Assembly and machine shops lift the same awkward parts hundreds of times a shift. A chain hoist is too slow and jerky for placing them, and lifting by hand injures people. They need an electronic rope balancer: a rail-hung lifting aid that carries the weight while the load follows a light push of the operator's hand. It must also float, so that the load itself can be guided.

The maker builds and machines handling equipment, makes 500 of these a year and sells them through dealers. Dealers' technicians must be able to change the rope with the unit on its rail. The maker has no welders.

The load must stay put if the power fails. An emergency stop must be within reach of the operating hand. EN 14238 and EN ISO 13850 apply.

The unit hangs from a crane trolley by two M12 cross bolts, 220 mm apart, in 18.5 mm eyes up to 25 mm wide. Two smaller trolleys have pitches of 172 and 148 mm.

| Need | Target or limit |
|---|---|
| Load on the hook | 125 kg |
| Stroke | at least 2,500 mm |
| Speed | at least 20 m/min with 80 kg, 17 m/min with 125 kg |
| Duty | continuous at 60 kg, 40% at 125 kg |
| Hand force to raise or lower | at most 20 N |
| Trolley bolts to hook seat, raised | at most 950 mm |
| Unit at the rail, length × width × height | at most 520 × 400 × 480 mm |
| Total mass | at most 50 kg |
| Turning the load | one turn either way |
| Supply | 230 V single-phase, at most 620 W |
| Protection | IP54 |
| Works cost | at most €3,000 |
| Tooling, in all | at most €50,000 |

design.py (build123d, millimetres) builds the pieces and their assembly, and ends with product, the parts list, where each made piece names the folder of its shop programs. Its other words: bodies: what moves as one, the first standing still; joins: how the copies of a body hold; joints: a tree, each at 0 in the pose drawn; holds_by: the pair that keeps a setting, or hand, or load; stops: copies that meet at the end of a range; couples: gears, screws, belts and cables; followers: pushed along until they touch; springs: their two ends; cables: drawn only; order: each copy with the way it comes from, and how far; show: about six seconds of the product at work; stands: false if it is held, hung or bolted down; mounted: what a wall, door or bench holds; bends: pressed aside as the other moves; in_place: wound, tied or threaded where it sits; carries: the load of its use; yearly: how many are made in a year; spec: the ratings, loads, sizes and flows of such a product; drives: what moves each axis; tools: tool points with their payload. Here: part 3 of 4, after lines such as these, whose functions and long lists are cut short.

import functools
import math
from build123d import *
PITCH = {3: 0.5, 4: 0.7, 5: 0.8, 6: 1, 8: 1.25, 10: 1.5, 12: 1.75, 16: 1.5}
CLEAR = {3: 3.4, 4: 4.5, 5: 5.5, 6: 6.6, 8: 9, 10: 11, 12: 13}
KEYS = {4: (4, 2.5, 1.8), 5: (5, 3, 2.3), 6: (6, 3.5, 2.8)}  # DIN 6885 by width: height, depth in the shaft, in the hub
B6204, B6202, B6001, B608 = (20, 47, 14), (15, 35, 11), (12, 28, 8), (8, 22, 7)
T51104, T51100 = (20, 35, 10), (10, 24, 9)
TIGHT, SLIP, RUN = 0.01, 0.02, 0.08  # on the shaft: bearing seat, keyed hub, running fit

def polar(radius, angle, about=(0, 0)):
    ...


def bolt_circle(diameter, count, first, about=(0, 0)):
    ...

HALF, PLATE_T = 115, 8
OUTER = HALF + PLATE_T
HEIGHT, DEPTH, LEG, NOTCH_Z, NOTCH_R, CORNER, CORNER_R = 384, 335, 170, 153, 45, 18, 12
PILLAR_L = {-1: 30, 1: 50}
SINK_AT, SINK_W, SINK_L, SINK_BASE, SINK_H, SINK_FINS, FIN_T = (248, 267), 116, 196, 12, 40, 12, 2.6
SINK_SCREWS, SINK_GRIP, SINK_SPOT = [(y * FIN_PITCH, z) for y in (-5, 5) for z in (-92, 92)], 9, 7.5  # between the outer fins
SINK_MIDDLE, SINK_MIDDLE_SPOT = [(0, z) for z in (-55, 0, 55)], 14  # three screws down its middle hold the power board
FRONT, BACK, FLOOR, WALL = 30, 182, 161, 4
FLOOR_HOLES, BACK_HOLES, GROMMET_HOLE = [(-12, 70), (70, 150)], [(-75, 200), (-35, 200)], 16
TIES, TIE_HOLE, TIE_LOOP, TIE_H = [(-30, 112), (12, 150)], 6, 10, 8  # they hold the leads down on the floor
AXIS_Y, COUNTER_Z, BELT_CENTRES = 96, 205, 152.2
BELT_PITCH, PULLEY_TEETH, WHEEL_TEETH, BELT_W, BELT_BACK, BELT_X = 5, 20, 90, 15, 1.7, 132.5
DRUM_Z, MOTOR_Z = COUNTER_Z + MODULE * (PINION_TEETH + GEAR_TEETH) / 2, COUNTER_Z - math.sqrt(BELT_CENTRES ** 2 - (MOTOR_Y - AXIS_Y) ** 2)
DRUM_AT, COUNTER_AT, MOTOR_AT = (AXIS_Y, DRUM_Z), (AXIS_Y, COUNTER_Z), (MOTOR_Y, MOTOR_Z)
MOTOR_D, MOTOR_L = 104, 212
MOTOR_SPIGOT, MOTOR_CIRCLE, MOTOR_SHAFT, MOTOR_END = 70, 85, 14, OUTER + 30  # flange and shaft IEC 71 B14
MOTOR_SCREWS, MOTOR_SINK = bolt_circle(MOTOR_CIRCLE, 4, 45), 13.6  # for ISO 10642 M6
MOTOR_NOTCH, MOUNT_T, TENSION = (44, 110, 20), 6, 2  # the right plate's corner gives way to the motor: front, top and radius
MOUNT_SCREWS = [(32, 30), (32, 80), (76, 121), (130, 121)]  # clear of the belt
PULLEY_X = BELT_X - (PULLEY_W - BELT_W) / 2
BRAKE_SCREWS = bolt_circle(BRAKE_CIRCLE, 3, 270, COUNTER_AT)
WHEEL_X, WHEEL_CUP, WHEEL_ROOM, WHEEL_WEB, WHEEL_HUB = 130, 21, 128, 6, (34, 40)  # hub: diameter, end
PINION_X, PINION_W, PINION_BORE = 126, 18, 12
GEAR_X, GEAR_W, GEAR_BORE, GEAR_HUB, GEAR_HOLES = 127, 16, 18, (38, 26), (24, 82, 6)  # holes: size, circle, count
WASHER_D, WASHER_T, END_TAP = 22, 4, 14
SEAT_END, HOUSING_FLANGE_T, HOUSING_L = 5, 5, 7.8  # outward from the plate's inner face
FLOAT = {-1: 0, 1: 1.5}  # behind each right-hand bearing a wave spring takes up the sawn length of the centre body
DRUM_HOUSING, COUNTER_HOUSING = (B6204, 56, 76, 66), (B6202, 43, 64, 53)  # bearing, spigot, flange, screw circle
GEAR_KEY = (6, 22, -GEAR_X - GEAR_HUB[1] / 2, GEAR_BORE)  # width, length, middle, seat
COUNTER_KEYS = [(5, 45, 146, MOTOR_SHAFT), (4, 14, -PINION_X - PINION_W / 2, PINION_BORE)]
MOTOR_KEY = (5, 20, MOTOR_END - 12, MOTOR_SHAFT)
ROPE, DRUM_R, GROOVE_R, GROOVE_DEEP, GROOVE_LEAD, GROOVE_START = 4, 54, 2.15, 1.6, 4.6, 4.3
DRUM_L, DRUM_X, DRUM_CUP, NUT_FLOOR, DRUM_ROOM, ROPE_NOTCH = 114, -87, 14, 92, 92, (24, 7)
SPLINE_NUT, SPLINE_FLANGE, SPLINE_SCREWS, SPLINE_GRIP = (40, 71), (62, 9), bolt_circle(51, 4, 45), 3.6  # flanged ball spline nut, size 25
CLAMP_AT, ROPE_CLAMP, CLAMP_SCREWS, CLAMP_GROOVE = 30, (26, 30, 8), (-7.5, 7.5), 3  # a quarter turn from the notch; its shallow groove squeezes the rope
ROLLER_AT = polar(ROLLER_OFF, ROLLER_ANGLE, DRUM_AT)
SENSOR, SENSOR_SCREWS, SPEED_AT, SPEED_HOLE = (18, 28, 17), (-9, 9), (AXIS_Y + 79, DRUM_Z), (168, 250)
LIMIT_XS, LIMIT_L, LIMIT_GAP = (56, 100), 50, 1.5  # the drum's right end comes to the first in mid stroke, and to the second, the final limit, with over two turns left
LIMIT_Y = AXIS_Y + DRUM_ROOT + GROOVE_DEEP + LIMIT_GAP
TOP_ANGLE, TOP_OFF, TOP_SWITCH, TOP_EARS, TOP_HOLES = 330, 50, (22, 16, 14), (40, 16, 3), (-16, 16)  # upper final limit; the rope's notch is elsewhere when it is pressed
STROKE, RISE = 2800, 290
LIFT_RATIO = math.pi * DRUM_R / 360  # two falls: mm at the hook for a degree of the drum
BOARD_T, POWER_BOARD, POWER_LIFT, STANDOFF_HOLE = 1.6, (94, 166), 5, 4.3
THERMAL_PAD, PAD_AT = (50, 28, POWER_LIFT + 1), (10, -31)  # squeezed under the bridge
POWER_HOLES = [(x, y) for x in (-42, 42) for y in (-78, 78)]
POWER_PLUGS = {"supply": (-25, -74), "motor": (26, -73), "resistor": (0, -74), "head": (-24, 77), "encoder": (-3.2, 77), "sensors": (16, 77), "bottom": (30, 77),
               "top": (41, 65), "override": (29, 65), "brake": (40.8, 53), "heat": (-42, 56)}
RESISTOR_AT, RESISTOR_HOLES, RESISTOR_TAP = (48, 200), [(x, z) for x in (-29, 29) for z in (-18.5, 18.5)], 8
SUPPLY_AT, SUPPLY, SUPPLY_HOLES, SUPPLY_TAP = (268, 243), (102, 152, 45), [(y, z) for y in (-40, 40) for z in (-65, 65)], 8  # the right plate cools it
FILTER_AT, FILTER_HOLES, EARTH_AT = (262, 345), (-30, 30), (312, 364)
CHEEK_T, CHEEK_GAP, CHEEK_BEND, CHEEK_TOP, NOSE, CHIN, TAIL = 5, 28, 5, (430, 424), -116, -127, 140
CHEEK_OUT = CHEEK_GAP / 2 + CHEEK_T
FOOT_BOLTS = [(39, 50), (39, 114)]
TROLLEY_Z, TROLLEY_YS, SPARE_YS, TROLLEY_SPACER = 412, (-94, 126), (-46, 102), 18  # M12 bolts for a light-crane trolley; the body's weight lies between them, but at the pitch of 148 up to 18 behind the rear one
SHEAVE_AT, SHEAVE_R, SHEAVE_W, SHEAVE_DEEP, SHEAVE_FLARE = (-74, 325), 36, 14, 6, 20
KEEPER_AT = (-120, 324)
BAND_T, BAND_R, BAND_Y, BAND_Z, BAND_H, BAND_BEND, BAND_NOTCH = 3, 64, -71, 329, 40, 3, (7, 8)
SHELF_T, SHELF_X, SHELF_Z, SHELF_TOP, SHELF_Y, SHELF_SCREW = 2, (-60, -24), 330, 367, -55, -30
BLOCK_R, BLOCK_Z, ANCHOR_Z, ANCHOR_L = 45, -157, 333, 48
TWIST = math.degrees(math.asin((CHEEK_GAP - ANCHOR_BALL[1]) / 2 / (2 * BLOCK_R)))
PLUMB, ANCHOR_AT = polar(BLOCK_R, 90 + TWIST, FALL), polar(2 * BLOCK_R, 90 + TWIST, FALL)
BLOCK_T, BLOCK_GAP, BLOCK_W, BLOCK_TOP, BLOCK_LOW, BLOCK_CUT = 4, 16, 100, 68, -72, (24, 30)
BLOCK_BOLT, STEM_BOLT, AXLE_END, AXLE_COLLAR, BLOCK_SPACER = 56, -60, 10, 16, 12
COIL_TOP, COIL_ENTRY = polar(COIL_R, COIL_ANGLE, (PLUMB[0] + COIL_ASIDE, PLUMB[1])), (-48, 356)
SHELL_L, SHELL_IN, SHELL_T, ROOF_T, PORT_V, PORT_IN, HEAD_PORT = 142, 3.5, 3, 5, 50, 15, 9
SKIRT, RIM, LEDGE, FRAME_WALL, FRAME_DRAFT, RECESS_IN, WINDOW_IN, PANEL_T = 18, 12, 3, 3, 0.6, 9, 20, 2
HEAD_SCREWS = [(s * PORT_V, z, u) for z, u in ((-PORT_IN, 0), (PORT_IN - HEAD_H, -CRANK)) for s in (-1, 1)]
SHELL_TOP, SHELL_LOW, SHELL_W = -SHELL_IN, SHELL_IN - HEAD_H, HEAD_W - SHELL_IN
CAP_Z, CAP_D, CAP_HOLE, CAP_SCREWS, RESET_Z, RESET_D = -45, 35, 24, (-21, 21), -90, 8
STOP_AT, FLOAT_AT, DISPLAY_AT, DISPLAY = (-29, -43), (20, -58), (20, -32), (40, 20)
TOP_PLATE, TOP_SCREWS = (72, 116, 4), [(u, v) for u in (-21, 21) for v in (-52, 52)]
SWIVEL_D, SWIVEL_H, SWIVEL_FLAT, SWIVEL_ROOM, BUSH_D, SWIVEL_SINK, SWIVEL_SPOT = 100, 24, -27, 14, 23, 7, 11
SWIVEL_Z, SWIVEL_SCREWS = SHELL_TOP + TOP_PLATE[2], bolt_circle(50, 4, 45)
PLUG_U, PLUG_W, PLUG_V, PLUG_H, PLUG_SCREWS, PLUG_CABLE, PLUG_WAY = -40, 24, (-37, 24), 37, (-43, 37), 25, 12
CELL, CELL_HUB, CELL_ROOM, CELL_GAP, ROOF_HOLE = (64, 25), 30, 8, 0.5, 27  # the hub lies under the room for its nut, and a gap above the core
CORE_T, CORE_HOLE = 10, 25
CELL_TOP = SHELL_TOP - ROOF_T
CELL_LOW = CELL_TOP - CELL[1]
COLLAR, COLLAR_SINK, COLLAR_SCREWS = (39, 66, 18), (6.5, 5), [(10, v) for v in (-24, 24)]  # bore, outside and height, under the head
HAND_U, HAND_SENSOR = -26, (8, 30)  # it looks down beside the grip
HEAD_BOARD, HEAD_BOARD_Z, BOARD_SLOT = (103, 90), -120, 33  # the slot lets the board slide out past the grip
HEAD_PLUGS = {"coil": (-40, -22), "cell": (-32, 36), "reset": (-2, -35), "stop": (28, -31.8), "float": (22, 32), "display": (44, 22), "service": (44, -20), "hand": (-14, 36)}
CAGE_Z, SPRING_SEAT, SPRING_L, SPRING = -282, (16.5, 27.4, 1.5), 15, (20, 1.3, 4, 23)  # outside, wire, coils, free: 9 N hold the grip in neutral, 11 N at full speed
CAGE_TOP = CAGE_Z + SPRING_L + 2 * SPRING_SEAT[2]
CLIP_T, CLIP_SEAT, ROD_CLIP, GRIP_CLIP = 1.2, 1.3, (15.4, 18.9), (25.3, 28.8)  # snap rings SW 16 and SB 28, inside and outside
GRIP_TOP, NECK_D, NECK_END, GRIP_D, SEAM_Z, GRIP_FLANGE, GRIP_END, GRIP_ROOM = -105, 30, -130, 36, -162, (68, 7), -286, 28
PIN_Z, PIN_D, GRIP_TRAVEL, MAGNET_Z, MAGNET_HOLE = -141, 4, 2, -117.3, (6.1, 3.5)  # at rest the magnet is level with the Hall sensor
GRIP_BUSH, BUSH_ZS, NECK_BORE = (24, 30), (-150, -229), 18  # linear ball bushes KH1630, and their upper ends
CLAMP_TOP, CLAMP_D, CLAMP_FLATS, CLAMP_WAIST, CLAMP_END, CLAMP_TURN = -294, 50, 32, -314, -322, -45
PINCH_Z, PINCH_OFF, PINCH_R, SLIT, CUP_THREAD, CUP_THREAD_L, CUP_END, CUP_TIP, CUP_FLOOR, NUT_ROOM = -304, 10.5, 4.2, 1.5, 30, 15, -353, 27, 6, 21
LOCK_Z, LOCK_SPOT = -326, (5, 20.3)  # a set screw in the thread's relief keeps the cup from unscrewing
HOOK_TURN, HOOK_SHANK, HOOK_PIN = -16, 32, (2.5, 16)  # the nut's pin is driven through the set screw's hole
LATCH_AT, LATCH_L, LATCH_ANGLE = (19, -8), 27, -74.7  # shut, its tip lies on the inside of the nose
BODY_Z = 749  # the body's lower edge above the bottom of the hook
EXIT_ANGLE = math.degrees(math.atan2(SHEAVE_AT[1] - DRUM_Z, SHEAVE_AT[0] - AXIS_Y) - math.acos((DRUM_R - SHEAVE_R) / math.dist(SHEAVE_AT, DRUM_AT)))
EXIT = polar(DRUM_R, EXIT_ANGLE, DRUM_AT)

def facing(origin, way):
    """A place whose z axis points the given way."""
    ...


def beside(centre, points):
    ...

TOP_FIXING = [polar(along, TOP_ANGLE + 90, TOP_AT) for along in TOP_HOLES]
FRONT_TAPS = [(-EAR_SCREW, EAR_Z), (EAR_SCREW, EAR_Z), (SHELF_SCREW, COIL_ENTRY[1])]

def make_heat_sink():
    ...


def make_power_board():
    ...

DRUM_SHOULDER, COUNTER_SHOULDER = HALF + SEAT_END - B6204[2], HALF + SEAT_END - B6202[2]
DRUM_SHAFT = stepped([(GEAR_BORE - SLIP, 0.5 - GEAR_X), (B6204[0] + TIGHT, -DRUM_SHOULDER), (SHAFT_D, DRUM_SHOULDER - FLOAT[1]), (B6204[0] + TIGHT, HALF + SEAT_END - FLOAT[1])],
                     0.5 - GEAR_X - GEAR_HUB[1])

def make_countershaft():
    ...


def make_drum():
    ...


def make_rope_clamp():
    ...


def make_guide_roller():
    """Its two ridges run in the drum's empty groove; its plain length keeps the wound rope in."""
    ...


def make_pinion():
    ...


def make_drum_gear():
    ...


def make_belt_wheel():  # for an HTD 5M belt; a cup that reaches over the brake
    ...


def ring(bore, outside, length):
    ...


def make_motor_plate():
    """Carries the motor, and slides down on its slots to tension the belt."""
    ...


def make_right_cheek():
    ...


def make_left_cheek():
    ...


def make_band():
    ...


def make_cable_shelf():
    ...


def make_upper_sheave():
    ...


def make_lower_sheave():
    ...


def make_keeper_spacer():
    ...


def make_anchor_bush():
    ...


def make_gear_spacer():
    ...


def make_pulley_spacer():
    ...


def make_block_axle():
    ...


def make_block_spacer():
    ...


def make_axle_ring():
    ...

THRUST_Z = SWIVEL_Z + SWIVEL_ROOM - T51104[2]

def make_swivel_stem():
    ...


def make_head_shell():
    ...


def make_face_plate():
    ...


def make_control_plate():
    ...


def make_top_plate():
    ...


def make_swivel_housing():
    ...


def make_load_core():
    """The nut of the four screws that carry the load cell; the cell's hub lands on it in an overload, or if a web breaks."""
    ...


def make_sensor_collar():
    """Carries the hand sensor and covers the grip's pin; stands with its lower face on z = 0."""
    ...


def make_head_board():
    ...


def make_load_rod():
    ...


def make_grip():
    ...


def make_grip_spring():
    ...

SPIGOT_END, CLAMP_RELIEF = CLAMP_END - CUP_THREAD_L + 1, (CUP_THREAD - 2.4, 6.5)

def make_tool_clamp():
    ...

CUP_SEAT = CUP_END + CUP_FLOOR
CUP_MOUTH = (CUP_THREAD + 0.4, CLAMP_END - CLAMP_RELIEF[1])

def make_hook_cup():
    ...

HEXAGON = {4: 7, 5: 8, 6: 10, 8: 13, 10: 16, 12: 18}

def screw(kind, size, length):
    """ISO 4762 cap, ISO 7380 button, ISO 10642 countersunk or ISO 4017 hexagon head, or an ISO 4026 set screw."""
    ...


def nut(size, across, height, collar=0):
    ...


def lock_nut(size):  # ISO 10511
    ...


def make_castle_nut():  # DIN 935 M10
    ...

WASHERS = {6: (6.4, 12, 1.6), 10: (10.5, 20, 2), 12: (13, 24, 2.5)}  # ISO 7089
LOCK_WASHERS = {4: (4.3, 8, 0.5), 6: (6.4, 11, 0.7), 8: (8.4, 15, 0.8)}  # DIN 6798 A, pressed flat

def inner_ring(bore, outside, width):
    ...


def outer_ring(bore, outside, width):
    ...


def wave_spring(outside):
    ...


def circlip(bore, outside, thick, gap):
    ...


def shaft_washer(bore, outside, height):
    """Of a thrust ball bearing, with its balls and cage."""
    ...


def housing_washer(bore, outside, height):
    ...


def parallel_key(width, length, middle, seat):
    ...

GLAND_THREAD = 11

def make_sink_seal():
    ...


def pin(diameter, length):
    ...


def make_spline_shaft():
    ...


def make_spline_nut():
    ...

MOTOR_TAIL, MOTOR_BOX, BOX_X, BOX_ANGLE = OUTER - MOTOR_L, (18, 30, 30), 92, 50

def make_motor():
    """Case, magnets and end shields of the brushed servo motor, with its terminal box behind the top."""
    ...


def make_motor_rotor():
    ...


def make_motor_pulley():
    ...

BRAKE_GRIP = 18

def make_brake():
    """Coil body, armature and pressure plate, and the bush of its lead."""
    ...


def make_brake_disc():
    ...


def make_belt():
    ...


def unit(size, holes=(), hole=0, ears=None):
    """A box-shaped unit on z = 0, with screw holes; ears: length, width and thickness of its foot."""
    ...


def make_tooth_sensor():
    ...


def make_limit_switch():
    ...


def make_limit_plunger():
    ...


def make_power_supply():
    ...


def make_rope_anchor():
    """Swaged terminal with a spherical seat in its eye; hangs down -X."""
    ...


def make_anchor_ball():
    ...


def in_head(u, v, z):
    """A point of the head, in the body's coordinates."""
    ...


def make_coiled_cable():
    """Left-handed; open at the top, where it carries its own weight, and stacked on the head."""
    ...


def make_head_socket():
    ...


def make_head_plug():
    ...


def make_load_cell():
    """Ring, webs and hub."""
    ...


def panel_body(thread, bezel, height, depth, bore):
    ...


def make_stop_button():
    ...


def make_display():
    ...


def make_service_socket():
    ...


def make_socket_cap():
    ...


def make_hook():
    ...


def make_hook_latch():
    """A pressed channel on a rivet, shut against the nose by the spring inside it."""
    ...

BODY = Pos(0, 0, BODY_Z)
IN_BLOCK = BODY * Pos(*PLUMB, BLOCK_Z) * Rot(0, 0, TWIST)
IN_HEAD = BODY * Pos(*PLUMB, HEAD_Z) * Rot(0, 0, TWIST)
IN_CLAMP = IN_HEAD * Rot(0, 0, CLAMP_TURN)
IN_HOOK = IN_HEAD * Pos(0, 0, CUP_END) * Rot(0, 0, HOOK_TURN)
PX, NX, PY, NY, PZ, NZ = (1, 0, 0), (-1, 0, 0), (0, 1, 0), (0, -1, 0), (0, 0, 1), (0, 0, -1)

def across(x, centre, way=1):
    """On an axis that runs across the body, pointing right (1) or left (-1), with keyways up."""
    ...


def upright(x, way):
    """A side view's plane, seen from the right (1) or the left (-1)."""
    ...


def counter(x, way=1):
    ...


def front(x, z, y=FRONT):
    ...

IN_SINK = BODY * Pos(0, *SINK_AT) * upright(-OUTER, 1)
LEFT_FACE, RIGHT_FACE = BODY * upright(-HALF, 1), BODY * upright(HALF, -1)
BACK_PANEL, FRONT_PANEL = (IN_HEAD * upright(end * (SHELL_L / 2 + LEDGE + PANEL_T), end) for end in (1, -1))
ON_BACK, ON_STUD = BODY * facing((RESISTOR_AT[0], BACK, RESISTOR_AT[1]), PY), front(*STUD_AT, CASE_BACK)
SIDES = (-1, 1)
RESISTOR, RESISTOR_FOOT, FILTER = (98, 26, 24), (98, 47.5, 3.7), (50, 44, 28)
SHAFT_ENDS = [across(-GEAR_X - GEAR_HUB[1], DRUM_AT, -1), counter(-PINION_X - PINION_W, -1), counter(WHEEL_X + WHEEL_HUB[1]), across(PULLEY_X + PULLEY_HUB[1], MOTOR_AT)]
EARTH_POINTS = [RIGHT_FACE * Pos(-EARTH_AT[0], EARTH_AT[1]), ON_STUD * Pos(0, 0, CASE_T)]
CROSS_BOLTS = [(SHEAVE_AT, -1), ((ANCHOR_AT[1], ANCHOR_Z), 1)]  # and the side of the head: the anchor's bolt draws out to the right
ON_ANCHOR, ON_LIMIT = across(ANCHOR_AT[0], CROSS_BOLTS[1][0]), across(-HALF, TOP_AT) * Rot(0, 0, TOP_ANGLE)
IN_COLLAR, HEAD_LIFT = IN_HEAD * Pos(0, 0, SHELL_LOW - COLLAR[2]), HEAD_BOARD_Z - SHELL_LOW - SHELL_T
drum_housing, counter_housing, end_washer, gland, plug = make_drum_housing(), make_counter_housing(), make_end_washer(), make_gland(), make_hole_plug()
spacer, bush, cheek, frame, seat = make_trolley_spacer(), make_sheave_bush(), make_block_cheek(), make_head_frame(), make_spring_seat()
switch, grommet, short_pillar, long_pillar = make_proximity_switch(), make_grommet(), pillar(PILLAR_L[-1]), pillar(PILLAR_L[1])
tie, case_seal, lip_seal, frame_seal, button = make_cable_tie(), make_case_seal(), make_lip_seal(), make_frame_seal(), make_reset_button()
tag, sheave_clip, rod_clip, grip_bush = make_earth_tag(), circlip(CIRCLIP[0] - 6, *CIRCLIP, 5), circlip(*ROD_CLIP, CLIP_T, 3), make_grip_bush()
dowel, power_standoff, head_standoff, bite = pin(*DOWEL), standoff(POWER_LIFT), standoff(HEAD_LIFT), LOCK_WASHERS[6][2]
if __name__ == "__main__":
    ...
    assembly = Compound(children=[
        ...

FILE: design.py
        *[across(s * (HALF - HOUSING_FLANGE_T), p, -s) * screw("cap", 5, 12) for s in SIDES for p in bolt_circle(DRUM_HOUSING[3], 4, 45, DRUM_AT) + bolt_circle(COUNTER_HOUSING[3], 4, 45, COUNTER_AT)],  # Housing screw
        *[across(s * (DRUM_SHOULDER - FLOAT[s]), DRUM_AT, s) * outer_ring(*B6204) for s in SIDES],  # Drum bearing outer
        *[across(s * (DRUM_SHOULDER - FLOAT[s]), DRUM_AT, s) * inner_ring(*B6204) for s in SIDES],  # Drum bearing inner
        *[across(s * (COUNTER_SHOULDER - FLOAT[s]), COUNTER_AT, s) * outer_ring(*B6202) for s in SIDES],  # Counter bearing outer
        *[across(s * (COUNTER_SHOULDER - FLOAT[s]), COUNTER_AT, s) * inner_ring(*B6202) for s in SIDES],  # Counter bearing inner
        *[across(s * (HALF - FLOAT[s]), ROLLER_AT, s) * outer_ring(*B608) for s in SIDES],  # Roller bearing outer
        *[across(s * (HALF - FLOAT[s]), ROLLER_AT, s) * inner_ring(*B608) for s in SIDES],  # Roller bearing inner
        across(HALF + SEAT_END, DRUM_AT, -1) * wave_spring(B6204[1]),  # Drum wave spring-1
        across(HALF + SEAT_END, COUNTER_AT, -1) * wave_spring(B6202[1]),  # Counter wave spring-1
        across(HALF + B608[2], ROLLER_AT, -1) * wave_spring(B608[1]),  # Roller wave spring-1
        across(0, DRUM_AT) * make_spline_shaft(),  # Drum shaft-1
        across(DRUM_X + NUT_FLOOR, DRUM_AT) * make_spline_nut(),  # Spline nut-1
        *[across(DRUM_X + NUT_FLOOR + SPLINE_GRIP, p) * screw("cap", 5, 12) for p in beside(DRUM_AT, SPLINE_SCREWS)],  # Spline screw
        across(0, DRUM_AT) * parallel_key(*GEAR_KEY),  # Gear key-1
        across(DRUM_X, DRUM_AT) * make_drum(),  # Drum-1
        across(DRUM_X + DRUM_CUP, (AXIS_Y + CLAMP_AT, DRUM_Z), -1) * Rot(0, 0, 90) * make_rope_clamp(),  # Rope clamp-1
        *[across(DRUM_X + DRUM_CUP - ROPE_CLAMP[2], (AXIS_Y + CLAMP_AT + y, DRUM_Z), -1) * screw("cap", 5, 16) for y in CLAMP_SCREWS],  # Rope clamp screw
        across(0, ROLLER_AT) * make_guide_roller(),  # Guide roller-1
        across(-GEAR_X, DRUM_AT) * make_gear_spacer(),  # Gear spacer-1
        across(-GEAR_X, DRUM_AT, -1) * make_drum_gear(),  # Drum gear-1
        counter(0) * make_countershaft(),  # Countershaft-1
        counter(0) * parallel_key(*COUNTER_KEYS[0]),  # Wheel key-1
        counter(0) * parallel_key(*COUNTER_KEYS[1]),  # Pinion key-1
        counter(-PINION_X, -1) * make_pinion(),  # Pinion-1
        across(OUTER, COUNTER_AT) * make_brake(),  # Brake-1
        counter(OUTER) * make_brake_disc(),  # Brake disc-1
        *[across(OUTER + BRAKE_GRIP, p) * screw("cap", 5, 25) for p in BRAKE_SCREWS],  # Brake screw
        counter(WHEEL_X) * make_belt_wheel(),  # Belt wheel-1
        BODY * upright(BELT_X, 1) * make_belt(),  # Belt-1
        across(0, MOTOR_AT) * make_motor(),  # Motor-1
        across(0, MOTOR_AT) * make_motor_rotor(),  # Motor rotor-1
        BODY * upright(OUTER, 1) * make_motor_plate(),  # Motor plate-1
        *[across(OUTER + MOUNT_T - 0.08, p) * screw("sunk", 6, 16) for p in beside(MOTOR_AT, MOTOR_SCREWS)],  # Motor screw
        *[across(OUTER + MOUNT_T, p) * ring(*WASHERS[6]) for p in MOUNT_SCREWS],  # Tension washer
        *[across(OUTER + MOUNT_T + WASHERS[6][2], p) * ring(*LOCK_WASHERS[6]) for p in MOUNT_SCREWS],  # Tension lock washer
        *[across(OUTER + MOUNT_T + WASHERS[6][2] + bite, p) * screw("cap", 6, 16) for p in MOUNT_SCREWS],  # Tension screw
        across(0, MOTOR_AT) * parallel_key(*MOTOR_KEY),  # Motor key-1
        across(PULLEY_X, MOTOR_AT) * make_motor_pulley(),  # Motor pulley-1
        across(OUTER, MOTOR_AT) * make_pulley_spacer(),  # Pulley spacer-1
        *[place * end_washer for place in SHAFT_ENDS],  # End washer
        *[place * Pos(0, 0, WASHER_T) * screw("button", 5, 16) for place in SHAFT_ENDS],  # End screw
        *[BODY * facing((x, LIMIT_Y, DRUM_Z), PY) * switch for x in LIMIT_XS],  # Proximity switch
        *[BODY * facing((x, BACK, DRUM_Z), PY) * nut(12, 17, 4) for x in LIMIT_XS],  # Switch nut
        ON_LIMIT * make_limit_switch(),  # Limit switch-1
        ON_LIMIT * make_limit_plunger(),  # Limit plunger-1
        *[across(TOP_EARS[2] - HALF, p) * screw("cap", 3, 10) for p in TOP_FIXING],  # Limit screw
        BODY * Pos(0, *SPEED_AT) * upright(-OUTER, -1) * make_tooth_sensor(),  # Tooth sensor-1
        *[across(3.5 - OUTER - SENSOR[2], (SPEED_AT[0], SPEED_AT[1] + z), -1) * screw("cap", 3, 20) for z in SENSOR_SCREWS],  # Sensor screw
        # power unit
        IN_SINK * make_heat_sink(),  # Heat sink-1
        IN_SINK * make_sink_seal(),  # Sink seal-1
        *[IN_SINK * facing((*p, -SINK_GRIP), NZ) * screw("cap", 4, 16) for p in SINK_SCREWS],  # Sink screw
        IN_SINK * Pos(0, 0, POWER_LIFT) * make_power_board(),  # Power board-1
        IN_SINK * Pos(PAD_AT) * unit(THERMAL_PAD),  # Thermal pad-1
        *[IN_SINK * Pos(p) * ring(3.2, 6, POWER_LIFT) for p in POWER_HOLES],  # Board spacer
        *[IN_SINK * Pos(*p, POWER_LIFT + BOARD_T) * screw("cap", 3, 12) for p in POWER_HOLES],  # Board screw
        *[IN_SINK * Pos(*p, POWER_LIFT) * power_standoff for p in SINK_MIDDLE],  # Power standoff
        *[IN_SINK * facing((*p, -SINK_GRIP), NZ) * screw("cap", 3, 16) for p in SINK_MIDDLE],  # Middle screw
        ON_BACK * unit(RESISTOR, RESISTOR_HOLES, CLEAR[4], RESISTOR_FOOT),  # Braking resistor-1
        *[ON_BACK * Pos(*p, RESISTOR_FOOT[2]) * screw("cap", 4, 10) for p in RESISTOR_HOLES],  # Resistor screw
        RIGHT_FACE * Pos(-SUPPLY_AT[0], SUPPLY_AT[1]) * make_power_supply(),  # Power supply-1
        *[across(OUTER, p) * screw("cap", 4, 14) for p in beside(SUPPLY_AT, SUPPLY_HOLES)],  # Supply screw
        RIGHT_FACE * Pos(-FILTER_AT[0], FILTER_AT[1]) * unit(FILTER, [(y, 0) for y in FILTER_HOLES], CLEAR[4], (70, 16, 1)),  # Mains filter-1
        *[across(HALF - 1, (FILTER_AT[0] + y, FILTER_AT[1]), -1) * screw("cap", 4, 8) for y in FILTER_HOLES],  # Filter screw
        *[place * ring(*LOCK_WASHERS[4]) for place in EARTH_POINTS],  # Earth washer
        *[place * Pos(0, 0, LOCK_WASHERS[4][2]) * tag for place in EARTH_POINTS],  # Earth tag
        across(HALF - 1.3, EARTH_AT, -1) * screw("cap", 4, 8),  # Earth screw-1
        # bracket
        BODY * make_left_cheek(),  # Left cheek-1
        BODY * make_right_cheek(),  # Right cheek-1
        *[BODY * Pos(s * x, y, HEIGHT + CHEEK_T) * screw("hex", 8, 16) for s in SIDES for x, y in FOOT_BOLTS],  # Foot bolt
        *[across(-CHEEK_GAP / 2, (y, TROLLEY_Z)) * spacer for y in TROLLEY_YS],  # Trolley spacer
        *[across(s * CHEEK_OUT, (y, TROLLEY_Z), s) * ring(*WASHERS[12]) for s in SIDES for y in TROLLEY_YS],  # Trolley washer
        *[across(CHEEK_OUT + WASHERS[12][2], (y, TROLLEY_Z)) * screw("hex", 12, 60) for y in TROLLEY_YS],  # Trolley bolt
        *[across(-CHEEK_OUT - WASHERS[12][2], (y, TROLLEY_Z), -1) * lock_nut(12) for y in TROLLEY_YS],  # Trolley nut
        across(0, SHEAVE_AT) * make_upper_sheave(),  # Upper sheave-1
        across(-B6001[2] / 2, SHEAVE_AT) * outer_ring(*B6001),  # Sheave bearing outer-1
        across(-B6001[2] / 2, SHEAVE_AT) * inner_ring(*B6001),  # Sheave bearing inner-1
        *[place * sheave_clip for place in (across(B6001[2] / 2, SHEAVE_AT), IN_BLOCK * upright(B6001[2] / 2, 1))],  # Sheave circlip
        *[across(s * CHEEK_GAP / 2, SHEAVE_AT, -s) * bush for s in SIDES],  # Sheave bush
        across(CHEEK_GAP / 2, CROSS_BOLTS[1][0], -1) * make_anchor_bush(),  # Anchor bush-1
        ON_ANCHOR * make_rope_anchor(),  # Rope anchor-1
        ON_ANCHOR * make_anchor_ball(),  # Anchor ball-1
        *[across(s * CHEEK_OUT, p, s) * screw("button", 8, 50) for p, s in CROSS_BOLTS],  # Cross bolt
        *[across(-s * CHEEK_OUT, p, -s) * lock_nut(8) for p, s in CROSS_BOLTS],  # Cross nut
        across(-CHEEK_OUT, KEEPER_AT, -1) * screw("button", 6, 45),  # Keeper bolt-1
        across(-CHEEK_GAP / 2, KEEPER_AT) * make_keeper_spacer(),  # Keeper spacer-1
        across(CHEEK_OUT, KEEPER_AT) * lock_nut(6),  # Keeper nut-1
        BODY * make_band(),  # Band-1
        *[front(*p, FRONT - BAND_T) * screw("cap", 5, 10) for p in FRONT_TAPS[:2]],  # Band screw
        BODY * make_cable_shelf(),  # Cable shelf-1
        front(*FRONT_TAPS[2], FRONT - SHELF_T) * screw("cap", 5, 10),  # Shelf screw-1

        *[place * gland for place in (front(*COIL_ENTRY, FRONT - SHELF_T), BODY * facing((*COIL_TOP, SHELF_Z), NZ), BODY * facing((COIL_ENTRY[0], BACK, COIL_ENTRY[1]), PY))],  # Coil gland
        BODY * make_coiled_cable(),  # Coiled cable-1
        # block
        *[IN_BLOCK * upright(s * BLOCK_GAP / 2, s) * cheek for s in SIDES],  # Block cheek
        IN_BLOCK * upright(0, 1) * make_block_axle(),  # Block axle-1
        IN_BLOCK * upright(0, 1) * make_lower_sheave(),  # Lower sheave-1
        IN_BLOCK * upright(-B6001[2] / 2, 1) * outer_ring(*B6001),  # Block bearing outer-1
        IN_BLOCK * upright(-B6001[2] / 2, 1) * inner_ring(*B6001),  # Block bearing inner-1
        IN_BLOCK * upright(B6001[2] / 2, 1) * make_axle_ring(),  # Axle ring-1
        IN_BLOCK * facing((-BLOCK_GAP / 2, 0, BLOCK_BOLT), PX) * make_block_spacer(),  # Block spacer-1
        IN_BLOCK * facing((-BLOCK_GAP / 2 - BLOCK_T, 0, BLOCK_BOLT), NX) * screw("hex", 8, 35),  # Block bolt-1
        IN_BLOCK * facing((BLOCK_GAP / 2 + BLOCK_T, 0, BLOCK_BOLT), PX) * lock_nut(8),  # Block nut-1
        IN_BLOCK * facing((-BLOCK_GAP / 2 - BLOCK_T, 0, STEM_BOLT), NX) * screw("hex", 10, 40),  # Stem bolt-1
        IN_BLOCK * facing((BLOCK_GAP / 2 + BLOCK_T, 0, STEM_BOLT), PX) * lock_nut(10),  # Stem nut-1
        IN_HEAD * make_swivel_stem(),  # Swivel stem-1
        IN_HEAD * Pos(0, 0, THRUST_Z) * shaft_washer(*T51104),  # Swivel bearing lower-1
        # head
        IN_HEAD * facing((0, 0, THRUST_Z + T51104[2]), NZ) * housing_washer(*T51104),  # Swivel bearing upper-1
        IN_HEAD * Pos(0, 0, SHELL_TOP) * make_top_plate(),  # Top plate-1
        *[IN_HEAD * Pos(*p, SWIVEL_Z) * screw("button", 4, 10) for p in TOP_SCREWS],  # Top screw
        IN_HEAD * Pos(0, 0, SWIVEL_Z) * make_swivel_housing(),  # Swivel housing-1
        IN_HEAD * Pos(0, 0, SWIVEL_Z + SWIVEL_ROOM) * ring(T51104[0] + 0.04, BUSH_D + 0.07, SWIVEL_H - SWIVEL_ROOM),  # Swivel bush-1
        *[IN_HEAD * Pos(*p, SWIVEL_Z + SWIVEL_H - SWIVEL_SINK) * screw("cap", 6, 60) for p in SWIVEL_SCREWS],  # Swivel screw
        IN_HEAD * make_head_shell(),  # Head shell-1
        IN_HEAD * Pos(0, 0, CELL_LOW - CORE_T) * make_load_core(),  # Load core-1
        IN_HEAD * Pos(0, 0, CELL_LOW) * make_load_cell(),  # Load cell-1
        IN_HEAD * Pos(0, 0, CELL_TOP - CELL_ROOM) * nut(12, HEXAGON[12], 10.8),  # Rod nut-1
        IN_HEAD * make_load_rod(),  # Load rod-1
        *[IN_HEAD * Pos(0, 0, z) * rod_clip for z in (CAGE_TOP, CAGE_Z - CLIP_T)],  # Spring clip
        IN_HEAD * facing((0, -16, PIN_Z), PY) * ring(2.4, PIN_D + RUN, 32),  # Grip pin-1
        IN_HEAD * Pos(0, 0, HEAD_BOARD_Z) * make_head_board(),  # Head board-1
        *[IN_HEAD * Pos(*p, HEAD_BOARD_Z) * head_standoff for p in COLLAR_SCREWS],  # Head standoff
        IN_COLLAR * make_sensor_collar(),  # Sensor collar-1
        IN_COLLAR * Pos(HAND_U, 0) * pin(*HAND_SENSOR),  # Hand sensor-1
        IN_HEAD * Pos(HAND_U, 0, SHELL_LOW + SHELL_T) * nut(HAND_SENSOR[0], 13, 3),  # Hand nut-1
        *[IN_COLLAR * facing((*p, COLLAR_SINK[1]), NZ) * screw("cap", 3, 20) for p in COLLAR_SCREWS],  # Collar screw
        *[IN_HEAD * upright(s * SHELL_L / 2, s) * frame for s in SIDES],  # Head frame
        *[IN_HEAD * upright(s * SHELL_L / 2, s) * frame_seal for s in SIDES],  # Frame seal
        FRONT_PANEL * Pos(0, 0, -PANEL_T) * make_face_plate(),  # Face plate-1
        BACK_PANEL * Pos(0, 0, -PANEL_T) * make_control_plate(),  # Control plate-1
        *[panel * Pos(p) * screw("button", 4, 16) for panel in (FRONT_PANEL, BACK_PANEL) for p in HEAD_SCREWS],  # Frame screw
        BACK_PANEL * Pos(STOP_AT) * panel_body(22, 29, 14, 36, 16),  # Stop switch-1
        BACK_PANEL * Pos(STOP_AT) * make_stop_button(),  # Stop button-1
        BACK_PANEL * facing((*STOP_AT, -PANEL_T), NZ) * ring(22, 29, 7),  # Stop nut-1
        BACK_PANEL * Pos(FLOAT_AT) * panel_body(16, 22, 4, 24, 14),  # Float switch-1
        BACK_PANEL * Pos(*FLOAT_AT, 2) * pin(13.8, 4),  # Float button-1
        BACK_PANEL * facing((*FLOAT_AT, -PANEL_T), NZ) * nut(16, 19, 3),  # Float nut-1
        BACK_PANEL * Pos(DISPLAY_AT) * make_display(),  # Display-1
        IN_HEAD * facing((0, -SHELL_W, RESET_Z), NY) * button,  # Reset button-1
        IN_HEAD * facing((0, SHELL_T - SHELL_W, CAP_Z), NY) * make_service_socket(),  # Service socket-1
        IN_HEAD * facing((0, -SHELL_W, CAP_Z), NY) * make_socket_cap(),  # Socket cap-1
        *[IN_HEAD * facing((0, -SHELL_W, CAP_Z + z), NY) * screw("button", 3, 10) for z in CAP_SCREWS],  # Service screw
        IN_HEAD * Pos(PLUG_U, 0, SHELL_TOP) * make_head_socket(),  # Head socket-1
        *[IN_HEAD * Pos(PLUG_U, v, SHELL_TOP + 3) * screw("cap", 3, 8) for v in PLUG_SCREWS],  # Socket screw
        IN_HEAD * Pos(PLUG_U, 0, SHELL_TOP) * make_head_plug(),  # Head plug-1
        # grip, clamp and hook
        IN_HEAD * make_grip(),  # Grip-1
        *[IN_HEAD * facing((0, 0, z), NZ) * grip_bush for z in BUSH_ZS],  # Grip bush
        IN_HEAD * facing((0, NECK_D / 2 - MAGNET_HOLE[1], MAGNET_Z), PY) * pin(6, 3),  # Grip magnet-1
        IN_HEAD * Pos(0, 0, CAGE_Z + SPRING_SEAT[2]) * make_grip_spring(),  # Grip spring-1
        *[IN_HEAD * Pos(0, 0, z) * seat for z in (CAGE_TOP - SPRING_SEAT[2], CAGE_Z)],  # Spring seat
        IN_HEAD * Pos(0, 0, CAGE_Z - CLIP_T) * circlip(*GRIP_CLIP, CLIP_T, 6),  # Grip clip-1
        IN_CLAMP * make_tool_clamp(),  # Tool clamp-1
        *[IN_CLAMP * facing((s * PINCH_OFF, -CLAMP_FLATS / 2, PINCH_Z), NY) * ring(*LOCK_WASHERS[8]) for s in SIDES],  # Pinch washer
        *[IN_CLAMP * facing((s * PINCH_OFF, -CLAMP_FLATS / 2 - LOCK_WASHERS[8][2], PINCH_Z), NY) * screw("hex", 8, 30) for s in SIDES],  # Pinch bolt
        IN_CLAMP * make_hook_cup(),  # Hook cup-1
        IN_CLAMP * facing((0, CLAMP_RELIEF[0] / 2 + 6, LOCK_Z), PY) * screw("set", 4, 6),  # Cup screw-1
        IN_HEAD * Pos(0, 0, CUP_SEAT) * housing_washer(*T51100),  # Hook bearing lower-1
        IN_HEAD * facing((0, 0, CUP_SEAT + T51100[2]), NZ) * shaft_washer(*T51100),  # Hook bearing upper-1
        IN_CLAMP * Pos(0, 0, CUP_SEAT + T51100[2]) * ring(*WASHERS[10]),  # Hook washer-1
        IN_CLAMP * Pos(0, 0, CUP_SEAT + T51100[2] + WASHERS[10][2]) * make_castle_nut(),  # Hook nut-1
        IN_CLAMP * facing((0, -HOOK_PIN[1] / 2, LOCK_Z), PY) * ring(1.5, HOOK_PIN[0] + RUN, HOOK_PIN[1]),  # Hook pin-1
        IN_HOOK * make_hook(),  # Hook-1
        IN_HOOK * facing((LATCH_AT[0], 0, LATCH_AT[1]), NY) * Rot(0, 0, LATCH_ANGLE) * make_hook_latch(),  # Hook latch-1
    ])


# ---------------------------------------------------------------- the product

def lifted(point):
    return [round(point[0], 2), round(point[1], 2), round(point[2] + BODY_Z, 2)]


def at(place, *point):
    return [round(v, 3) for v in (place * Pos(*point)).position]


def way(place, *direction):
    return [round(b - a, 5) for a, b in zip(place.position, (place * Pos(*direction)).position)]


def copies(name, *numbers):
    return [f"{name}-{n}" for n in numbers]


def ones(*names):
    return [f"{name}-1" for name in names]


def made(name, material, finish, **more):
    return {name: {"folder": name.lower().replace(" ", "_"), "material": material, "finish": finish, **more}}


def bought(what, *names, **more):
    plated = {"finish": BRIGHT} if what.startswith("ISO") else {}
    return {name: {"bought": what, **plated, **more} for name in names}


def thread(male, size, start, end, pitch=None):
    return {"male": male, "d": size, "pitch": pitch or PITCH[size], "from": list(start), "to": list(end)}


def put(names, direction, travel, **more):
    return {"put": [names] if isinstance(names, str) else names, "from": list(direction), "travel": travel, **more}


def first(*names):
    return {"put": list(names)}


def bearings(kind):
    """Both bearings go onto their shaft before it goes into the housings."""
    return [put([f"{kind} bearing outer-{k}", f"{kind} bearing inner-{k}"], side, 80) for k, side in ((1, NX), (2, PX))]


def hinge(name, parent, body, place, **more):
    return {"name": name, "type": "hinge", "on": parent, "moves": body, "at": at(place, 0, 0, 0), "axis": way(place, 0, 0, 1), **more}


def slide(name, parent, body, place, travel, **more):
    return {"name": name, "type": "slide", "on": parent, "moves": body, "at": at(place, 0, 0, 0), "axis": way(place, 0, 0, 1), "range": travel, **more}


def run(body, points):
    """Points of the body's coordinates, each with the way the cable runs there."""
    steps = [(Vector(b) - Vector(a)).normalized() for a, b in zip(points, points[1:])]
    return [[body, lifted(p), [round(v, 3) for v in (a + b).normalized()]] for p, a, b in zip(points, steps[:1] + steps, steps + steps[-1:])]


def cable(diameter, finish, points, body="frame"):
    return {"d": diameter, "finish": finish, "through": run(body, points)}


def on_drum(radius, angle, along):
    return (DRUM_X + along, *polar(radius, 90 + angle, DRUM_AT))


def rope_round(body, centre, radius, angles, turn=0):
    """The rope on a sheave whose plane is turned from the body's side view."""
    flat = lambda y, z: (*polar(y, 90 + turn), z)
    return [[body, lifted(tuple(Vector(centre) + Vector(flat(*polar(radius, a))))), [round(v, 3) for v in flat(*polar(1, a + 90))]] for a in angles]


def to_power(plug, shift=0):
    """The last stretch of a cable, down onto its plug on the power board."""
    y, z = beside(SINK_AT, [POWER_PLUGS[plug]])[0]
    return [(POWER_LIFT + BOARD_T - OUTER + above, y + shift, z) for above in (24, 2)]


def to_head(plug, points, diameter=4, dv=0):
    ends = [(*HEAD_PLUGS[plug], HEAD_BOARD_Z + BOARD_T + above) for above in (14, 2)]
    return cable(diameter, "grey plastic" if dv <= 0 else "red plastic", [in_head(u + dv, v + dv, z) for u, v, z in points + ends], "head")


def pair_to_head(plug, points):
    return [to_head(plug, points, 1.6, dv) for dv in (-1.2, 1.2)]


def through_wall(hole, dx=0, dz=0):
    x, z = BACK_HOLES[hole]
    return [(x + dx, y, z + dz) for y in (BACK - WALL - 3, BACK + 3)]


def through_floor(hole, dx=0, dy=0):
    x, y = FLOOR_HOLES[hole]
    return [(x + dx, y + dy, z) for z in (FLOOR - 3, FLOOR + WALL + 3)]


def through_tie(number, dx=0, dy=0, dz=0):
    x, y = TIES[number]
    return [(x + dx - along * number, y + dy + along * (1 - number), FLOOR + WALL + TIE_H + dz) for along in (-5, 5)]


def motor_lead(a, b, bow):
    return [(BOX_X + 3 * a, *polar(MOTOR_D / 2 + 12, BOX_ANGLE - 3 * b, MOTOR_AT)), (BOX_X - 3 + 2.5 * a, 161 + b, 118), (77 + 1.5 * a + bow, 156 + b, 138), *through_floor(1, a, b),
            (64 + 0.7 * a, 150 + b, 182 + 0.7 * a), (48, 150 + b, 186 + a), (30, 150 + b, 177 + a), *through_tie(1, 0, b, a), (-14, 150 + b, 180 + a), (-30 + 0.7 * b, 158 + 0.7 * b, 194 + a),
            *through_wall(1, b, a), (-35 + b, 204, 200 + a)]


TURNS = round((-DRUM_X - GROOVE_START) / GROOVE_LEAD)
WOUND = [(DRUM_X + DRUM_CUP - CLAMP_GROOVE / 2, AXIS_Y + CLAMP_AT, DRUM_Z + z) for z in (-19, -10, 10, 17)] + [on_drum(39, -42, 10), on_drum(43, -14, 4.5), on_drum(52.5, 8, 4.2)]
WOUND += [on_drum(DRUM_R, a, GROOVE_START + GROOVE_LEAD * a / 360) for a in range(30, 360 * TURNS - 29, 30)] + [(0, *EXIT)]
REEVED = (rope_round("frame", (0, *DRUM_AT), DRUM_R, [EXIT_ANGLE]) + rope_round("frame", (0, *SHEAVE_AT), SHEAVE_R, [EXIT_ANGLE, 115, 148, 180])
          + rope_round("block", (*PLUMB, BLOCK_Z), BLOCK_R, range(180, 361, 30), TWIST) + [["anchor", lifted((*ANCHOR_AT, ANCHOR_Z - ANCHOR_L)), list(PZ)]])
U, V = way(IN_HEAD, 1, 0, 0), way(IN_HEAD, 0, 1, 0)
NU, NV = [-v for v in U], [-v for v in V]
LATCH = IN_HOOK * facing((LATCH_AT[0], 0, LATCH_AT[1]), PY)
WINCH_RANGE = [round(-RISE / LIFT_RATIO), round((STROKE - RISE) / LIFT_RATIO) + 1]
YELLOW, GREEN, BLACK, BRIGHT = "#efd651", "#57b04f paint", "black plastic", "zinc steel"
EIGHT = range(1, 9)

product = {
    "name": "Electronic rope balancer, 125 kg, for an overhead rail",
    "yearly": 500,
    "pieces": {
        **made("Centre body", "aluminium 6063-T6", "aluminium"), **made("Left plate", "aluminium 6061-T6", "aluminium"), **made("Right plate", "aluminium 6061-T6", "aluminium"),
        **made("Left cover", "ABS", YELLOW + " plastic"), **made("Right cover", "ABS", YELLOW + " plastic"), **made("Rear case", "aluminium 5052-H32", "aluminium"),
        **made("Heat sink", "aluminium 6063-T6", "#1b1b1e anodised aluminium"), **made("Power board", "FR4", "green"), **made("Head board", "FR4", "green"),
        **made("Drum housing", "aluminium 6061-T6", "aluminium"), **made("Counter housing", "aluminium 6061-T6", "aluminium"),
        **made("Motor plate", "mild steel S235", BRIGHT), **made("Countershaft", "alloy steel 42CrMo4", "steel"), **made("Guide roller", "alloy steel 42CrMo4", "steel"),
        **made("Drum", "aluminium 7075-T6", "#55534e anodised aluminium"), **made("Rope clamp", "mild steel S235", BRIGHT),
        **made("Pinion", "case-hardening steel 16MnCr5", "steel"), **made("Drum gear", "steel C45", "steel"),
        **made("Belt wheel", "aluminium 7075-T6", "aluminium"), **made("End washer", "mild steel S235", BRIGHT),
        **made("Left cheek", "mild steel S235", GREEN), **made("Right cheek", "mild steel S235", GREEN), **made("Band", "mild steel S235", GREEN),
        **made("Cable shelf", "mild steel S235", "black paint"), **made("Upper sheave", "acetal (POM)", "white plastic"), **made("Lower sheave", "steel C45", "blackened steel"),
        **{k: v for name in ("Trolley spacer", "Sheave bush", "Anchor bush", "Keeper spacer", "Block spacer", "Axle ring", "Gear spacer", "Pulley spacer")
           for k, v in made(name, "free-cutting steel 11SMnPb30", BRIGHT).items()},
        **made("Block cheek", "structural steel S355", "#f1e37a paint"), **made("Block axle", "alloy steel 42CrMo4", "steel"), **made("Swivel stem", "alloy steel 42CrMo4", "blackened steel"),
        **made("Head shell", "aluminium 6063-T6", "#94919a anodised aluminium"), **made("Head frame", "ABS", "#f3e273 plastic"),
        **made("Face plate", "aluminium 5052-H32", "#94919a anodised aluminium"), **made("Control plate", "aluminium 5052-H32", "#94919a anodised aluminium"),
        **made("Top plate", "aluminium 5052-H32", "#1b1b1e anodised aluminium"), **made("Swivel housing", "aluminium 6061-T6", "#1b1b1e anodised aluminium"), **made("Load core", "steel C45", BRIGHT),
        **made("Load rod", "alloy steel 42CrMo4", "blackened steel"), **made("Grip", "aluminium 6061-T6", "#1b1b1e anodised aluminium"), **made("Grip spring", "spring steel", "steel"),
        **made("Spring seat", "mild steel S235", BRIGHT), **made("Sensor collar", "acetal (POM)", BLACK),
        **made("Tool clamp", "steel C45", "chrome", threads=[thread(True, CUP_THREAD, (0, 0, SPIGOT_END), (0, 0, CLAMP_END - CLAMP_RELIEF[1]), 1.5)]),
        **made("Hook cup", "steel C45", "chrome", threads=[thread(False, CUP_THREAD, (0, 0, CUP_MOUTH[1]), (0, 0, SPIGOT_END), 1.5)]),
        # Screws in tapped metal and the rod's nut carry a locking patch; the pinch bolts have lock washers instead.
        # Those through a wall of the rear compartment or the head are set with sealant.
        **bought("ISO4762 M6x60", "Swivel screw"), **bought("ISO4762 M6x16", "Tension screw"), **bought("ISO4762 M5x12", "Housing screw", "Spline screw"),
        **bought("ISO4762 M5x10", "Shelf screw", "Band screw"), **bought("ISO4762 M5x16", "Rope clamp screw"), **bought("ISO4762 M5x25", "Brake screw"),
        **bought("ISO4762 M4x16", "Sink screw", finish="blackened steel"), **bought("ISO4762 M4x14", "Supply screw"), **bought("ISO4762 M4x10", "Resistor screw"),
        **bought("ISO4762 M4x8", "Filter screw", "Earth screw"), **bought("ISO4762 M3x20", "Sensor screw", "Collar screw"), **bought("ISO4762 M3x16", "Middle screw", finish="blackened steel"),
        **bought("ISO4762 M3x12", "Board screw"), **bought("ISO4762 M3x10", "Limit screw"), **bought("ISO4762 M3x8", "Socket screw"), **bought("ISO2338 5x16", "Plate dowel", finish="steel"),
        **bought("ISO7380 M8x50", "Cross bolt"), **bought("ISO7380 M6x45", "Keeper bolt"), **bought("ISO7380 M6x20", "Plate screw"), **bought("ISO7380 M5x16", "End screw"),
        **bought("ISO7380 M5x12", "Cover screw"), **bought("ISO7380 M4x16", "Frame screw"), **bought("ISO7380 M4x10", "Top screw", finish="blackened steel"),
        **bought("ISO7380 M4x8", "Case screw"), **bought("ISO7380 M3x10", "Service screw"), **bought("ISO10642 M6x16", "Motor screw"),
        **bought("ISO4017 M12x60", "Trolley bolt"), **bought("ISO4017 M10x40", "Stem bolt"), **bought("ISO4017 M8x35", "Block bolt"),
        **bought("ISO4017 M8x30", "Pinch bolt"), **bought("ISO4017 M8x16", "Foot bolt"), **bought("ISO4026 M4x6", "Cup screw"), **bought("STUD M4x10", "Earth stud"),
        **bought("ISO7040 M12", "Trolley nut"), **bought("ISO7040 M10", "Stem nut"), **bought("ISO7040 M8", "Cross nut", "Block nut"), **bought("ISO7089 M10", "Hook washer"),
        **bought("ISO7040 M6", "Keeper nut"), **bought("ISO10511 M4", "Earth nut"), **bought("ISO4032 M12", "Rod nut"), **bought("ISO7089 M12", "Trolley washer"), **bought("ISO7089 M6", "Tension washer"),
        **bought("castle nut DIN 935 M10", "Hook nut", material="steel", finish=BRIGHT, threads=[thread(False, 10, (0, 0, 0), (0, 0, 8))]),
        **bought("serrated lock washer DIN 6798 A 8.4", "Pinch washer", material="spring steel", finish=BRIGHT),
        **bought("serrated lock washer DIN 6798 A 6.4", "Plate washer", "Tension lock washer", material="spring steel", finish=BRIGHT),
        **bought("serrated lock washer DIN 6798 A 4.3", "Earth washer", material="spring steel", finish=BRIGHT),
        **bought("MAGNET 6x3", "Grip magnet"),
        **bought("snap ring for shafts SW 16 x 1.2", "Spring clip", material="spring steel", finish="blackened steel", flexible=True),
        **bought("snap ring for bores SB 28 x 1.2", "Grip clip", material="spring steel", finish="blackened steel", flexible=True),
        **bought("slotted spring pin ISO 8752 2.5 x 16", "Hook pin", material="spring steel", finish="blackened steel"),
        **bought("slotted spring pin ISO 8752 4 x 32", "Grip pin", material="spring steel", finish="blackened steel"),
        **bought("internal circlip DIN 472 28 x 1.2", "Sheave circlip", material="spring steel", finish="blackened steel", flexible=True),
        **bought("sealed linear ball bush KH1630, 16 x 24 x 30", "Grip bush", material="steel", finish="steel", grams=28),
        **{f"{kind} wave spring": {"bought": f"wave spring washer for a bearing of {bearing[1]}, 3 free", "material": "spring steel", "finish": "steel"}
           for kind, bearing in (("Drum", B6204), ("Counter", B6202), ("Roller", B608))},
        **bought(SPLINE := "ball spline 25 with flanged nut, 105 N m, its ends machined to order", "Drum shaft", material="steel", finish="steel",
                 threads=[thread(False, 5, (0, 0, DRUM_SHAFT[0][1]), (0, 0, DRUM_SHAFT[0][1] + END_TAP))]),
        **bought(SPLINE, "Spline nut", material="steel", finish="steel", grams=450),
        **bought("BEARING 6204", "Drum bearing outer", "Drum bearing inner"), **bought("BEARING 6202", "Counter bearing outer", "Counter bearing inner"),
        **bought("BEARING 608", "Roller bearing outer", "Roller bearing inner"), **bought("BEARING 6001", "Sheave bearing outer", "Sheave bearing inner", "Block bearing outer", "Block bearing inner"),
        **bought("thrust ball bearing 51104, 20 x 35 x 10", "Swivel bearing lower", "Swivel bearing upper", material="steel", finish="steel"),
        **bought("thrust ball bearing 51100, 10 x 24 x 9", "Hook bearing lower", "Hook bearing upper", material="steel", finish="steel"),
        **bought("wrapped plain bush 20 x 23 x 10", "Swivel bush", material="bronze", finish="bronze"),
        **{name: {"bought": f"parallel key DIN 6885 A {key[0]} x {KEYS[key[0]][0]} x {key[1]}", "material": "steel", "finish": "steel"}
           for name, key in zip(("Gear key", "Wheel key", "Pinion key", "Motor key"), (GEAR_KEY, *COUNTER_KEYS, MOTOR_KEY))},
        **{name: {"bought": f"hexagon spacer M5 x {length}, male and female", "material": "steel", "finish": BRIGHT,
                  "threads": [thread(True, 5, (0, 0, 0), (0, 0, -7)), thread(False, 5, (0, 0, length), (0, 0, length - 12))]}
           for name, length in (("Short pillar", PILLAR_L[-1]), ("Long pillar", PILLAR_L[1]))},
        **bought("spacer sleeve 3.2 x 6 x 5", "Board spacer", material="brass", finish="brass"),
        **{name: {"bought": f"press-in standoff for circuit boards M3 x {height:g}", "material": "steel", "finish": BRIGHT, "threads": [thread(False, 3, (0, 0, -height), (0, 0, 1.5))]}
           for name, height in (("Power standoff", POWER_LIFT), ("Head standoff", HEAD_LIFT))},
        **bought("push-mount cable tie 4.8, for a hole of 6", "Cable tie", material="PA6", finish=BLACK),
        **bought("hole plug 16", "Black plug", material="TPE", finish=BLACK), **bought("blanking plug 16", "White plug", material="TPE", finish="white plastic"),
        **bought("membrane grommet 16 x 4", "Floor grommet", "Wall grommet", material="rubber EPDM", finish="black rubber"),
        **bought("rubber grommet 6 x 10 x 8", "Plate grommet", material="rubber EPDM", finish="black rubber"),
        **bought("blind grommet 120 x 4", "Hatch plug", material="rubber EPDM", finish="black rubber"),
        **bought("self-adhesive EPDM foam strip 5 x 3", "Case seal", "Lip seal", material="foam", finish="black rubber"),
        **bought("soft self-adhesive EPDM strip 2.5 x 10.2, mitred at the crank", "Frame seal", material="rubber EPDM", finish="black rubber"),
        **bought("O-ring 175 x 2, laid in a rectangular groove", "Sink seal", material="rubber EPDM", finish="black rubber"),
        **bought("cable gland M16 x 1.5, long thread", "Mains gland", "Coil gland", material="PA6", finish=BLACK, threads=[thread(True, 16, (0, 0, 0), (0, 0, -GLAND_THREAD))]),
        **bought("gland lock nut M16 x 1.5", "Gland nut", material="PA6", finish=BLACK, threads=[thread(False, 16, (0, 0, 0), (0, 0, 4))]),
        **bought(MOTOR := "brushed DC servo motor 42 V 560 W, 1.8 N m at 3000 rpm and 15.5 A, with encoder and thermistor, IP54", "Motor", material="steel", finish="#26262b paint", grams=7600,
                 threads=[thread(False, 6, (*p, OUTER), (*p, OUTER - 14)) for p in MOTOR_SCREWS]),
        **bought(MOTOR, "Motor rotor", material="steel", finish="steel", grams=2900, threads=[thread(False, 5, (0, 0, MOTOR_END), (0, 0, MOTOR_END - END_TAP))]),
        **bought(BRAKE := "slim spring-applied holding brake 120 x 26, 22 N m, 24 V 24 W", "Brake", material="steel", finish="blackened steel", grams=1500),
        **bought(BRAKE, "Brake disc", material="steel", finish="steel", grams=220),
        **bought("toothed belt HTD 600-5M-15", "Belt", material="rubber CR", finish="black rubber", grams=35),
        **bought("flanged timing pulley HTD 20-5M-15, bore 14 with keyway", "Motor pulley", material="steel", finish="blackened steel"),
        **bought(LIMIT := "sealed plunger limit switch, 1 NC with positive opening, 24 V 3 A, trips at 0.6", "Limit switch", material="zinc", finish="grey paint", grams=28),
        **bought(LIMIT, "Limit plunger", material="steel", finish="steel", grams=3),
        **bought("inductive proximity switch M12 x 50, 24 V PNP NC 200 mA, 4 mm on all metals", "Proximity switch", material="brass", finish="chrome", grams=25,
                 threads=[thread(True, 12, (0, 0, 1), (0, 0, LIMIT_L - 5), 1)]),
        **bought("sensor nut M12 x 1", "Switch nut", material="brass", finish="chrome", threads=[thread(False, 12, (0, 0, 0), (0, 0, 4), 1)]),
        **bought("side-looking Hall gear-tooth sensor 24 V NPN, 18 x 28 x 17, IP54", "Tooth sensor", material="PBT-GF30", finish="orange plastic", grams=30),
        **bought("conduction-cooled power supply 230 V to 48 V 600 W, with power factor correction and current limit", "Power supply", material="aluminium", finish="aluminium", grams=1050,
                 threads=[thread(False, 4, (*p, 0), (*p, SUPPLY_TAP)) for p in SUPPLY_HOLES]),
        **bought("mains filter 230 V 6 A with slow 5 A fuse and terminals", "Mains filter", material="steel", finish="steel", grams=110),
        **bought("metal-clad braking resistor 3.9 ohm 150 W, with thermistor and thermal cut-out", "Braking resistor", material="aluminium", finish="gold", grams=175),
        **bought("self-adhesive thermal gap pad 50 x 28 x 6", "Thermal pad", material="silicone", finish="#8fa6c8 plastic", grams=18),
        **bought("earth ring terminal M4", "Earth tag", material="copper", finish="brass"),
        **bought(EYE := "swaged eye terminal with spherical bearing 8, for 4 mm wire rope", "Rope anchor", material="steel", finish="blackened steel", grams=50),
        **bought(EYE, "Anchor ball", material="steel", finish="steel", grams=10),
        **bought("retractile spiral cable 7 x 0.5 mm2, polyurethane, 8 mm", "Coiled cable", material="TPU", finish=BLACK, grams=620),
        **bought("industrial connector, 10 poles, bulkhead socket with gasket and latch", "Head socket", material="PA6-GF30", finish=BLACK, grams=50),
        **bought("industrial connector, 10 poles, hooded plug", "Head plug", material="PA6-GF30", finish=BLACK, grams=70),
        **bought("low-profile through-hole load cell 500 kg, 2 mV/V, 64 x 25, compensated for side load and moment, sealed", "Load cell", material="steel", finish="steel", grams=420),
        **bought("diffuse photoelectric sensor M8 x 30, 24 V NPN, range 100", "Hand sensor", material="brass", finish="chrome", grams=10,
                 threads=[thread(True, HAND_SENSOR[0], (0, 0, 0), (0, 0, HAND_SENSOR[1]), 1)]),
        **bought("sensor nut M8 x 1", "Hand nut", material="brass", finish="chrome", threads=[thread(False, HAND_SENSOR[0], (0, 0, 0), (0, 0, 3), 1)]),
        **bought(STOP := "emergency stop switch 22 mm, latching, 2 NC, 24 V 3 A", "Stop switch", material="PA6", finish=BLACK, grams=30, threads=[thread(True, 22, (0, 0, 0), (0, 0, -14), 1)]),
        **bought(STOP, "Stop button", material="PA6", finish="#c8281e plastic", grams=10),
        **bought("panel ring nut M22 x 1", "Stop nut", material="PA6", finish=BLACK, threads=[thread(False, 22, (0, 0, 0), (0, 0, 7), 1)]),
        **bought(PUSH := "push-button switch 16 mm, 24 V", "Float switch", material="steel", finish="steel", grams=14, threads=[thread(True, 16, (0, 0, 0), (0, 0, -14), 1)]),
        **bought(PUSH, "Float button", material="PC", finish="green plastic", grams=2),
        **bought("panel nut M16 x 1", "Float nut", material="brass", finish="steel", threads=[thread(False, 16, (0, 0, 0), (0, 0, 3), 1)]),
        **bought("sealed push-button switch 8 mm, 24 V", "Reset button", "Override button", material="brass", finish="chrome", grams=4, threads=[thread(True, RESET_D, (0, 0, 0), (0, 0, -9), 0.75)]),
        **bought("panel nut M8 x 0.75", "Override nut", material="brass", finish="chrome", threads=[thread(False, RESET_D, (0, 0, 0), (0, 0, 2.5), 0.75)]),
        **bought("two-digit LED panel display 5 V, I2C", "Display", material="PC", finish="#3a0d0d plastic", grams=15),
        **bought("flanged service socket 24 mm, 5 poles", "Service socket", material="PA6-GF30", finish=BLACK, grams=14, threads=[thread(False, 3, (0, y, 0), (0, y, -7)) for y in CAP_SCREWS]),
        **bought("dust cap 35 mm", "Socket cap", material="TPE", finish=BLACK),
        **bought(SHANK_HOOK := "forged shank hook 500 kg with sprung safety latch, its shank cross drilled", "Hook", material="steel", finish="#1e1a1a paint", grams=520,
                 threads=[thread(True, 10, (0, 0, HOOK_SHANK), (0, 0, 12))]),
        **bought(SHANK_HOOK, "Hook latch", material="steel", finish=BRIGHT, grams=10),
    },
    "bodies": {
        "frame": ["Centre body-1"],
        "rotor": ones("Motor rotor", "Motor key", "Motor pulley", "Pulley spacer") + ["End washer-4", "End screw-4"],
        "countershaft": ones("Countershaft", "Wheel key", "Pinion key", "Pinion", "Brake disc", "Belt wheel") + copies("Counter bearing inner", 1, 2) + copies("End washer", 2, 3) + copies("End screw", 2, 3),
        "drum shaft": ones("Drum shaft", "Gear key", "Gear spacer", "Drum gear", "End washer", "End screw") + copies("Drum bearing inner", 1, 2),
        "drum": ones("Drum", "Spline nut", "Rope clamp") + copies("Rope clamp screw", 1, 2) + copies("Spline screw", 1, 2, 3, 4),
        "roller": ["Guide roller-1"] + copies("Roller bearing inner", 1, 2),
        "upper sheave": ones("Upper sheave", "Sheave bearing outer", "Sheave circlip"),
        "limit plunger": ["Limit plunger-1"],
        "anchor": ["Rope anchor-1"],
        "block": ones("Block axle", "Block bearing inner", "Axle ring", "Block spacer", "Block bolt", "Block nut", "Stem bolt", "Stem nut", "Swivel stem", "Swivel bearing lower") + copies("Block cheek", 1, 2),
        "lower sheave": ones("Lower sheave", "Block bearing outer") + ["Sheave circlip-2"],
        "head": ones("Head shell", "Swivel bearing upper", "Top plate", "Swivel housing", "Swivel bush", "Load core", "Load cell", "Rod nut", "Load rod", "Grip pin", "Head board", "Face plate",
                     "Control plate", "Stop switch", "Stop nut", "Float switch", "Float nut", "Display", "Reset button", "Service socket", "Socket cap", "Head socket", "Head plug", "Tool clamp",
                     "Hook cup", "Cup screw", "Hook bearing lower", "Sensor collar", "Hand sensor", "Hand nut", "Grip spring") + copies("Swivel screw", 1, 2, 3, 4) + copies("Top screw", 1, 2, 3, 4) + copies("Frame screw", *EIGHT)
        + [c for name in ("Spring clip", "Head frame", "Frame seal", "Service screw", "Socket screw", "Pinch bolt", "Pinch washer", "Head standoff", "Collar screw") for c in copies(name, 1, 2)],
        "grip": ones("Grip", "Grip magnet", "Grip clip") + copies("Grip bush", 1, 2),
        "upper seat": ["Spring seat-1"],
        "lower seat": ["Spring seat-2"],
        "stop button": ["Stop button-1"],
        "float button": ["Float button-1"],
        "hook": ones("Hook", "Hook nut", "Hook washer", "Hook pin", "Hook bearing upper"),
        "latch": ["Hook latch-1"],
    },
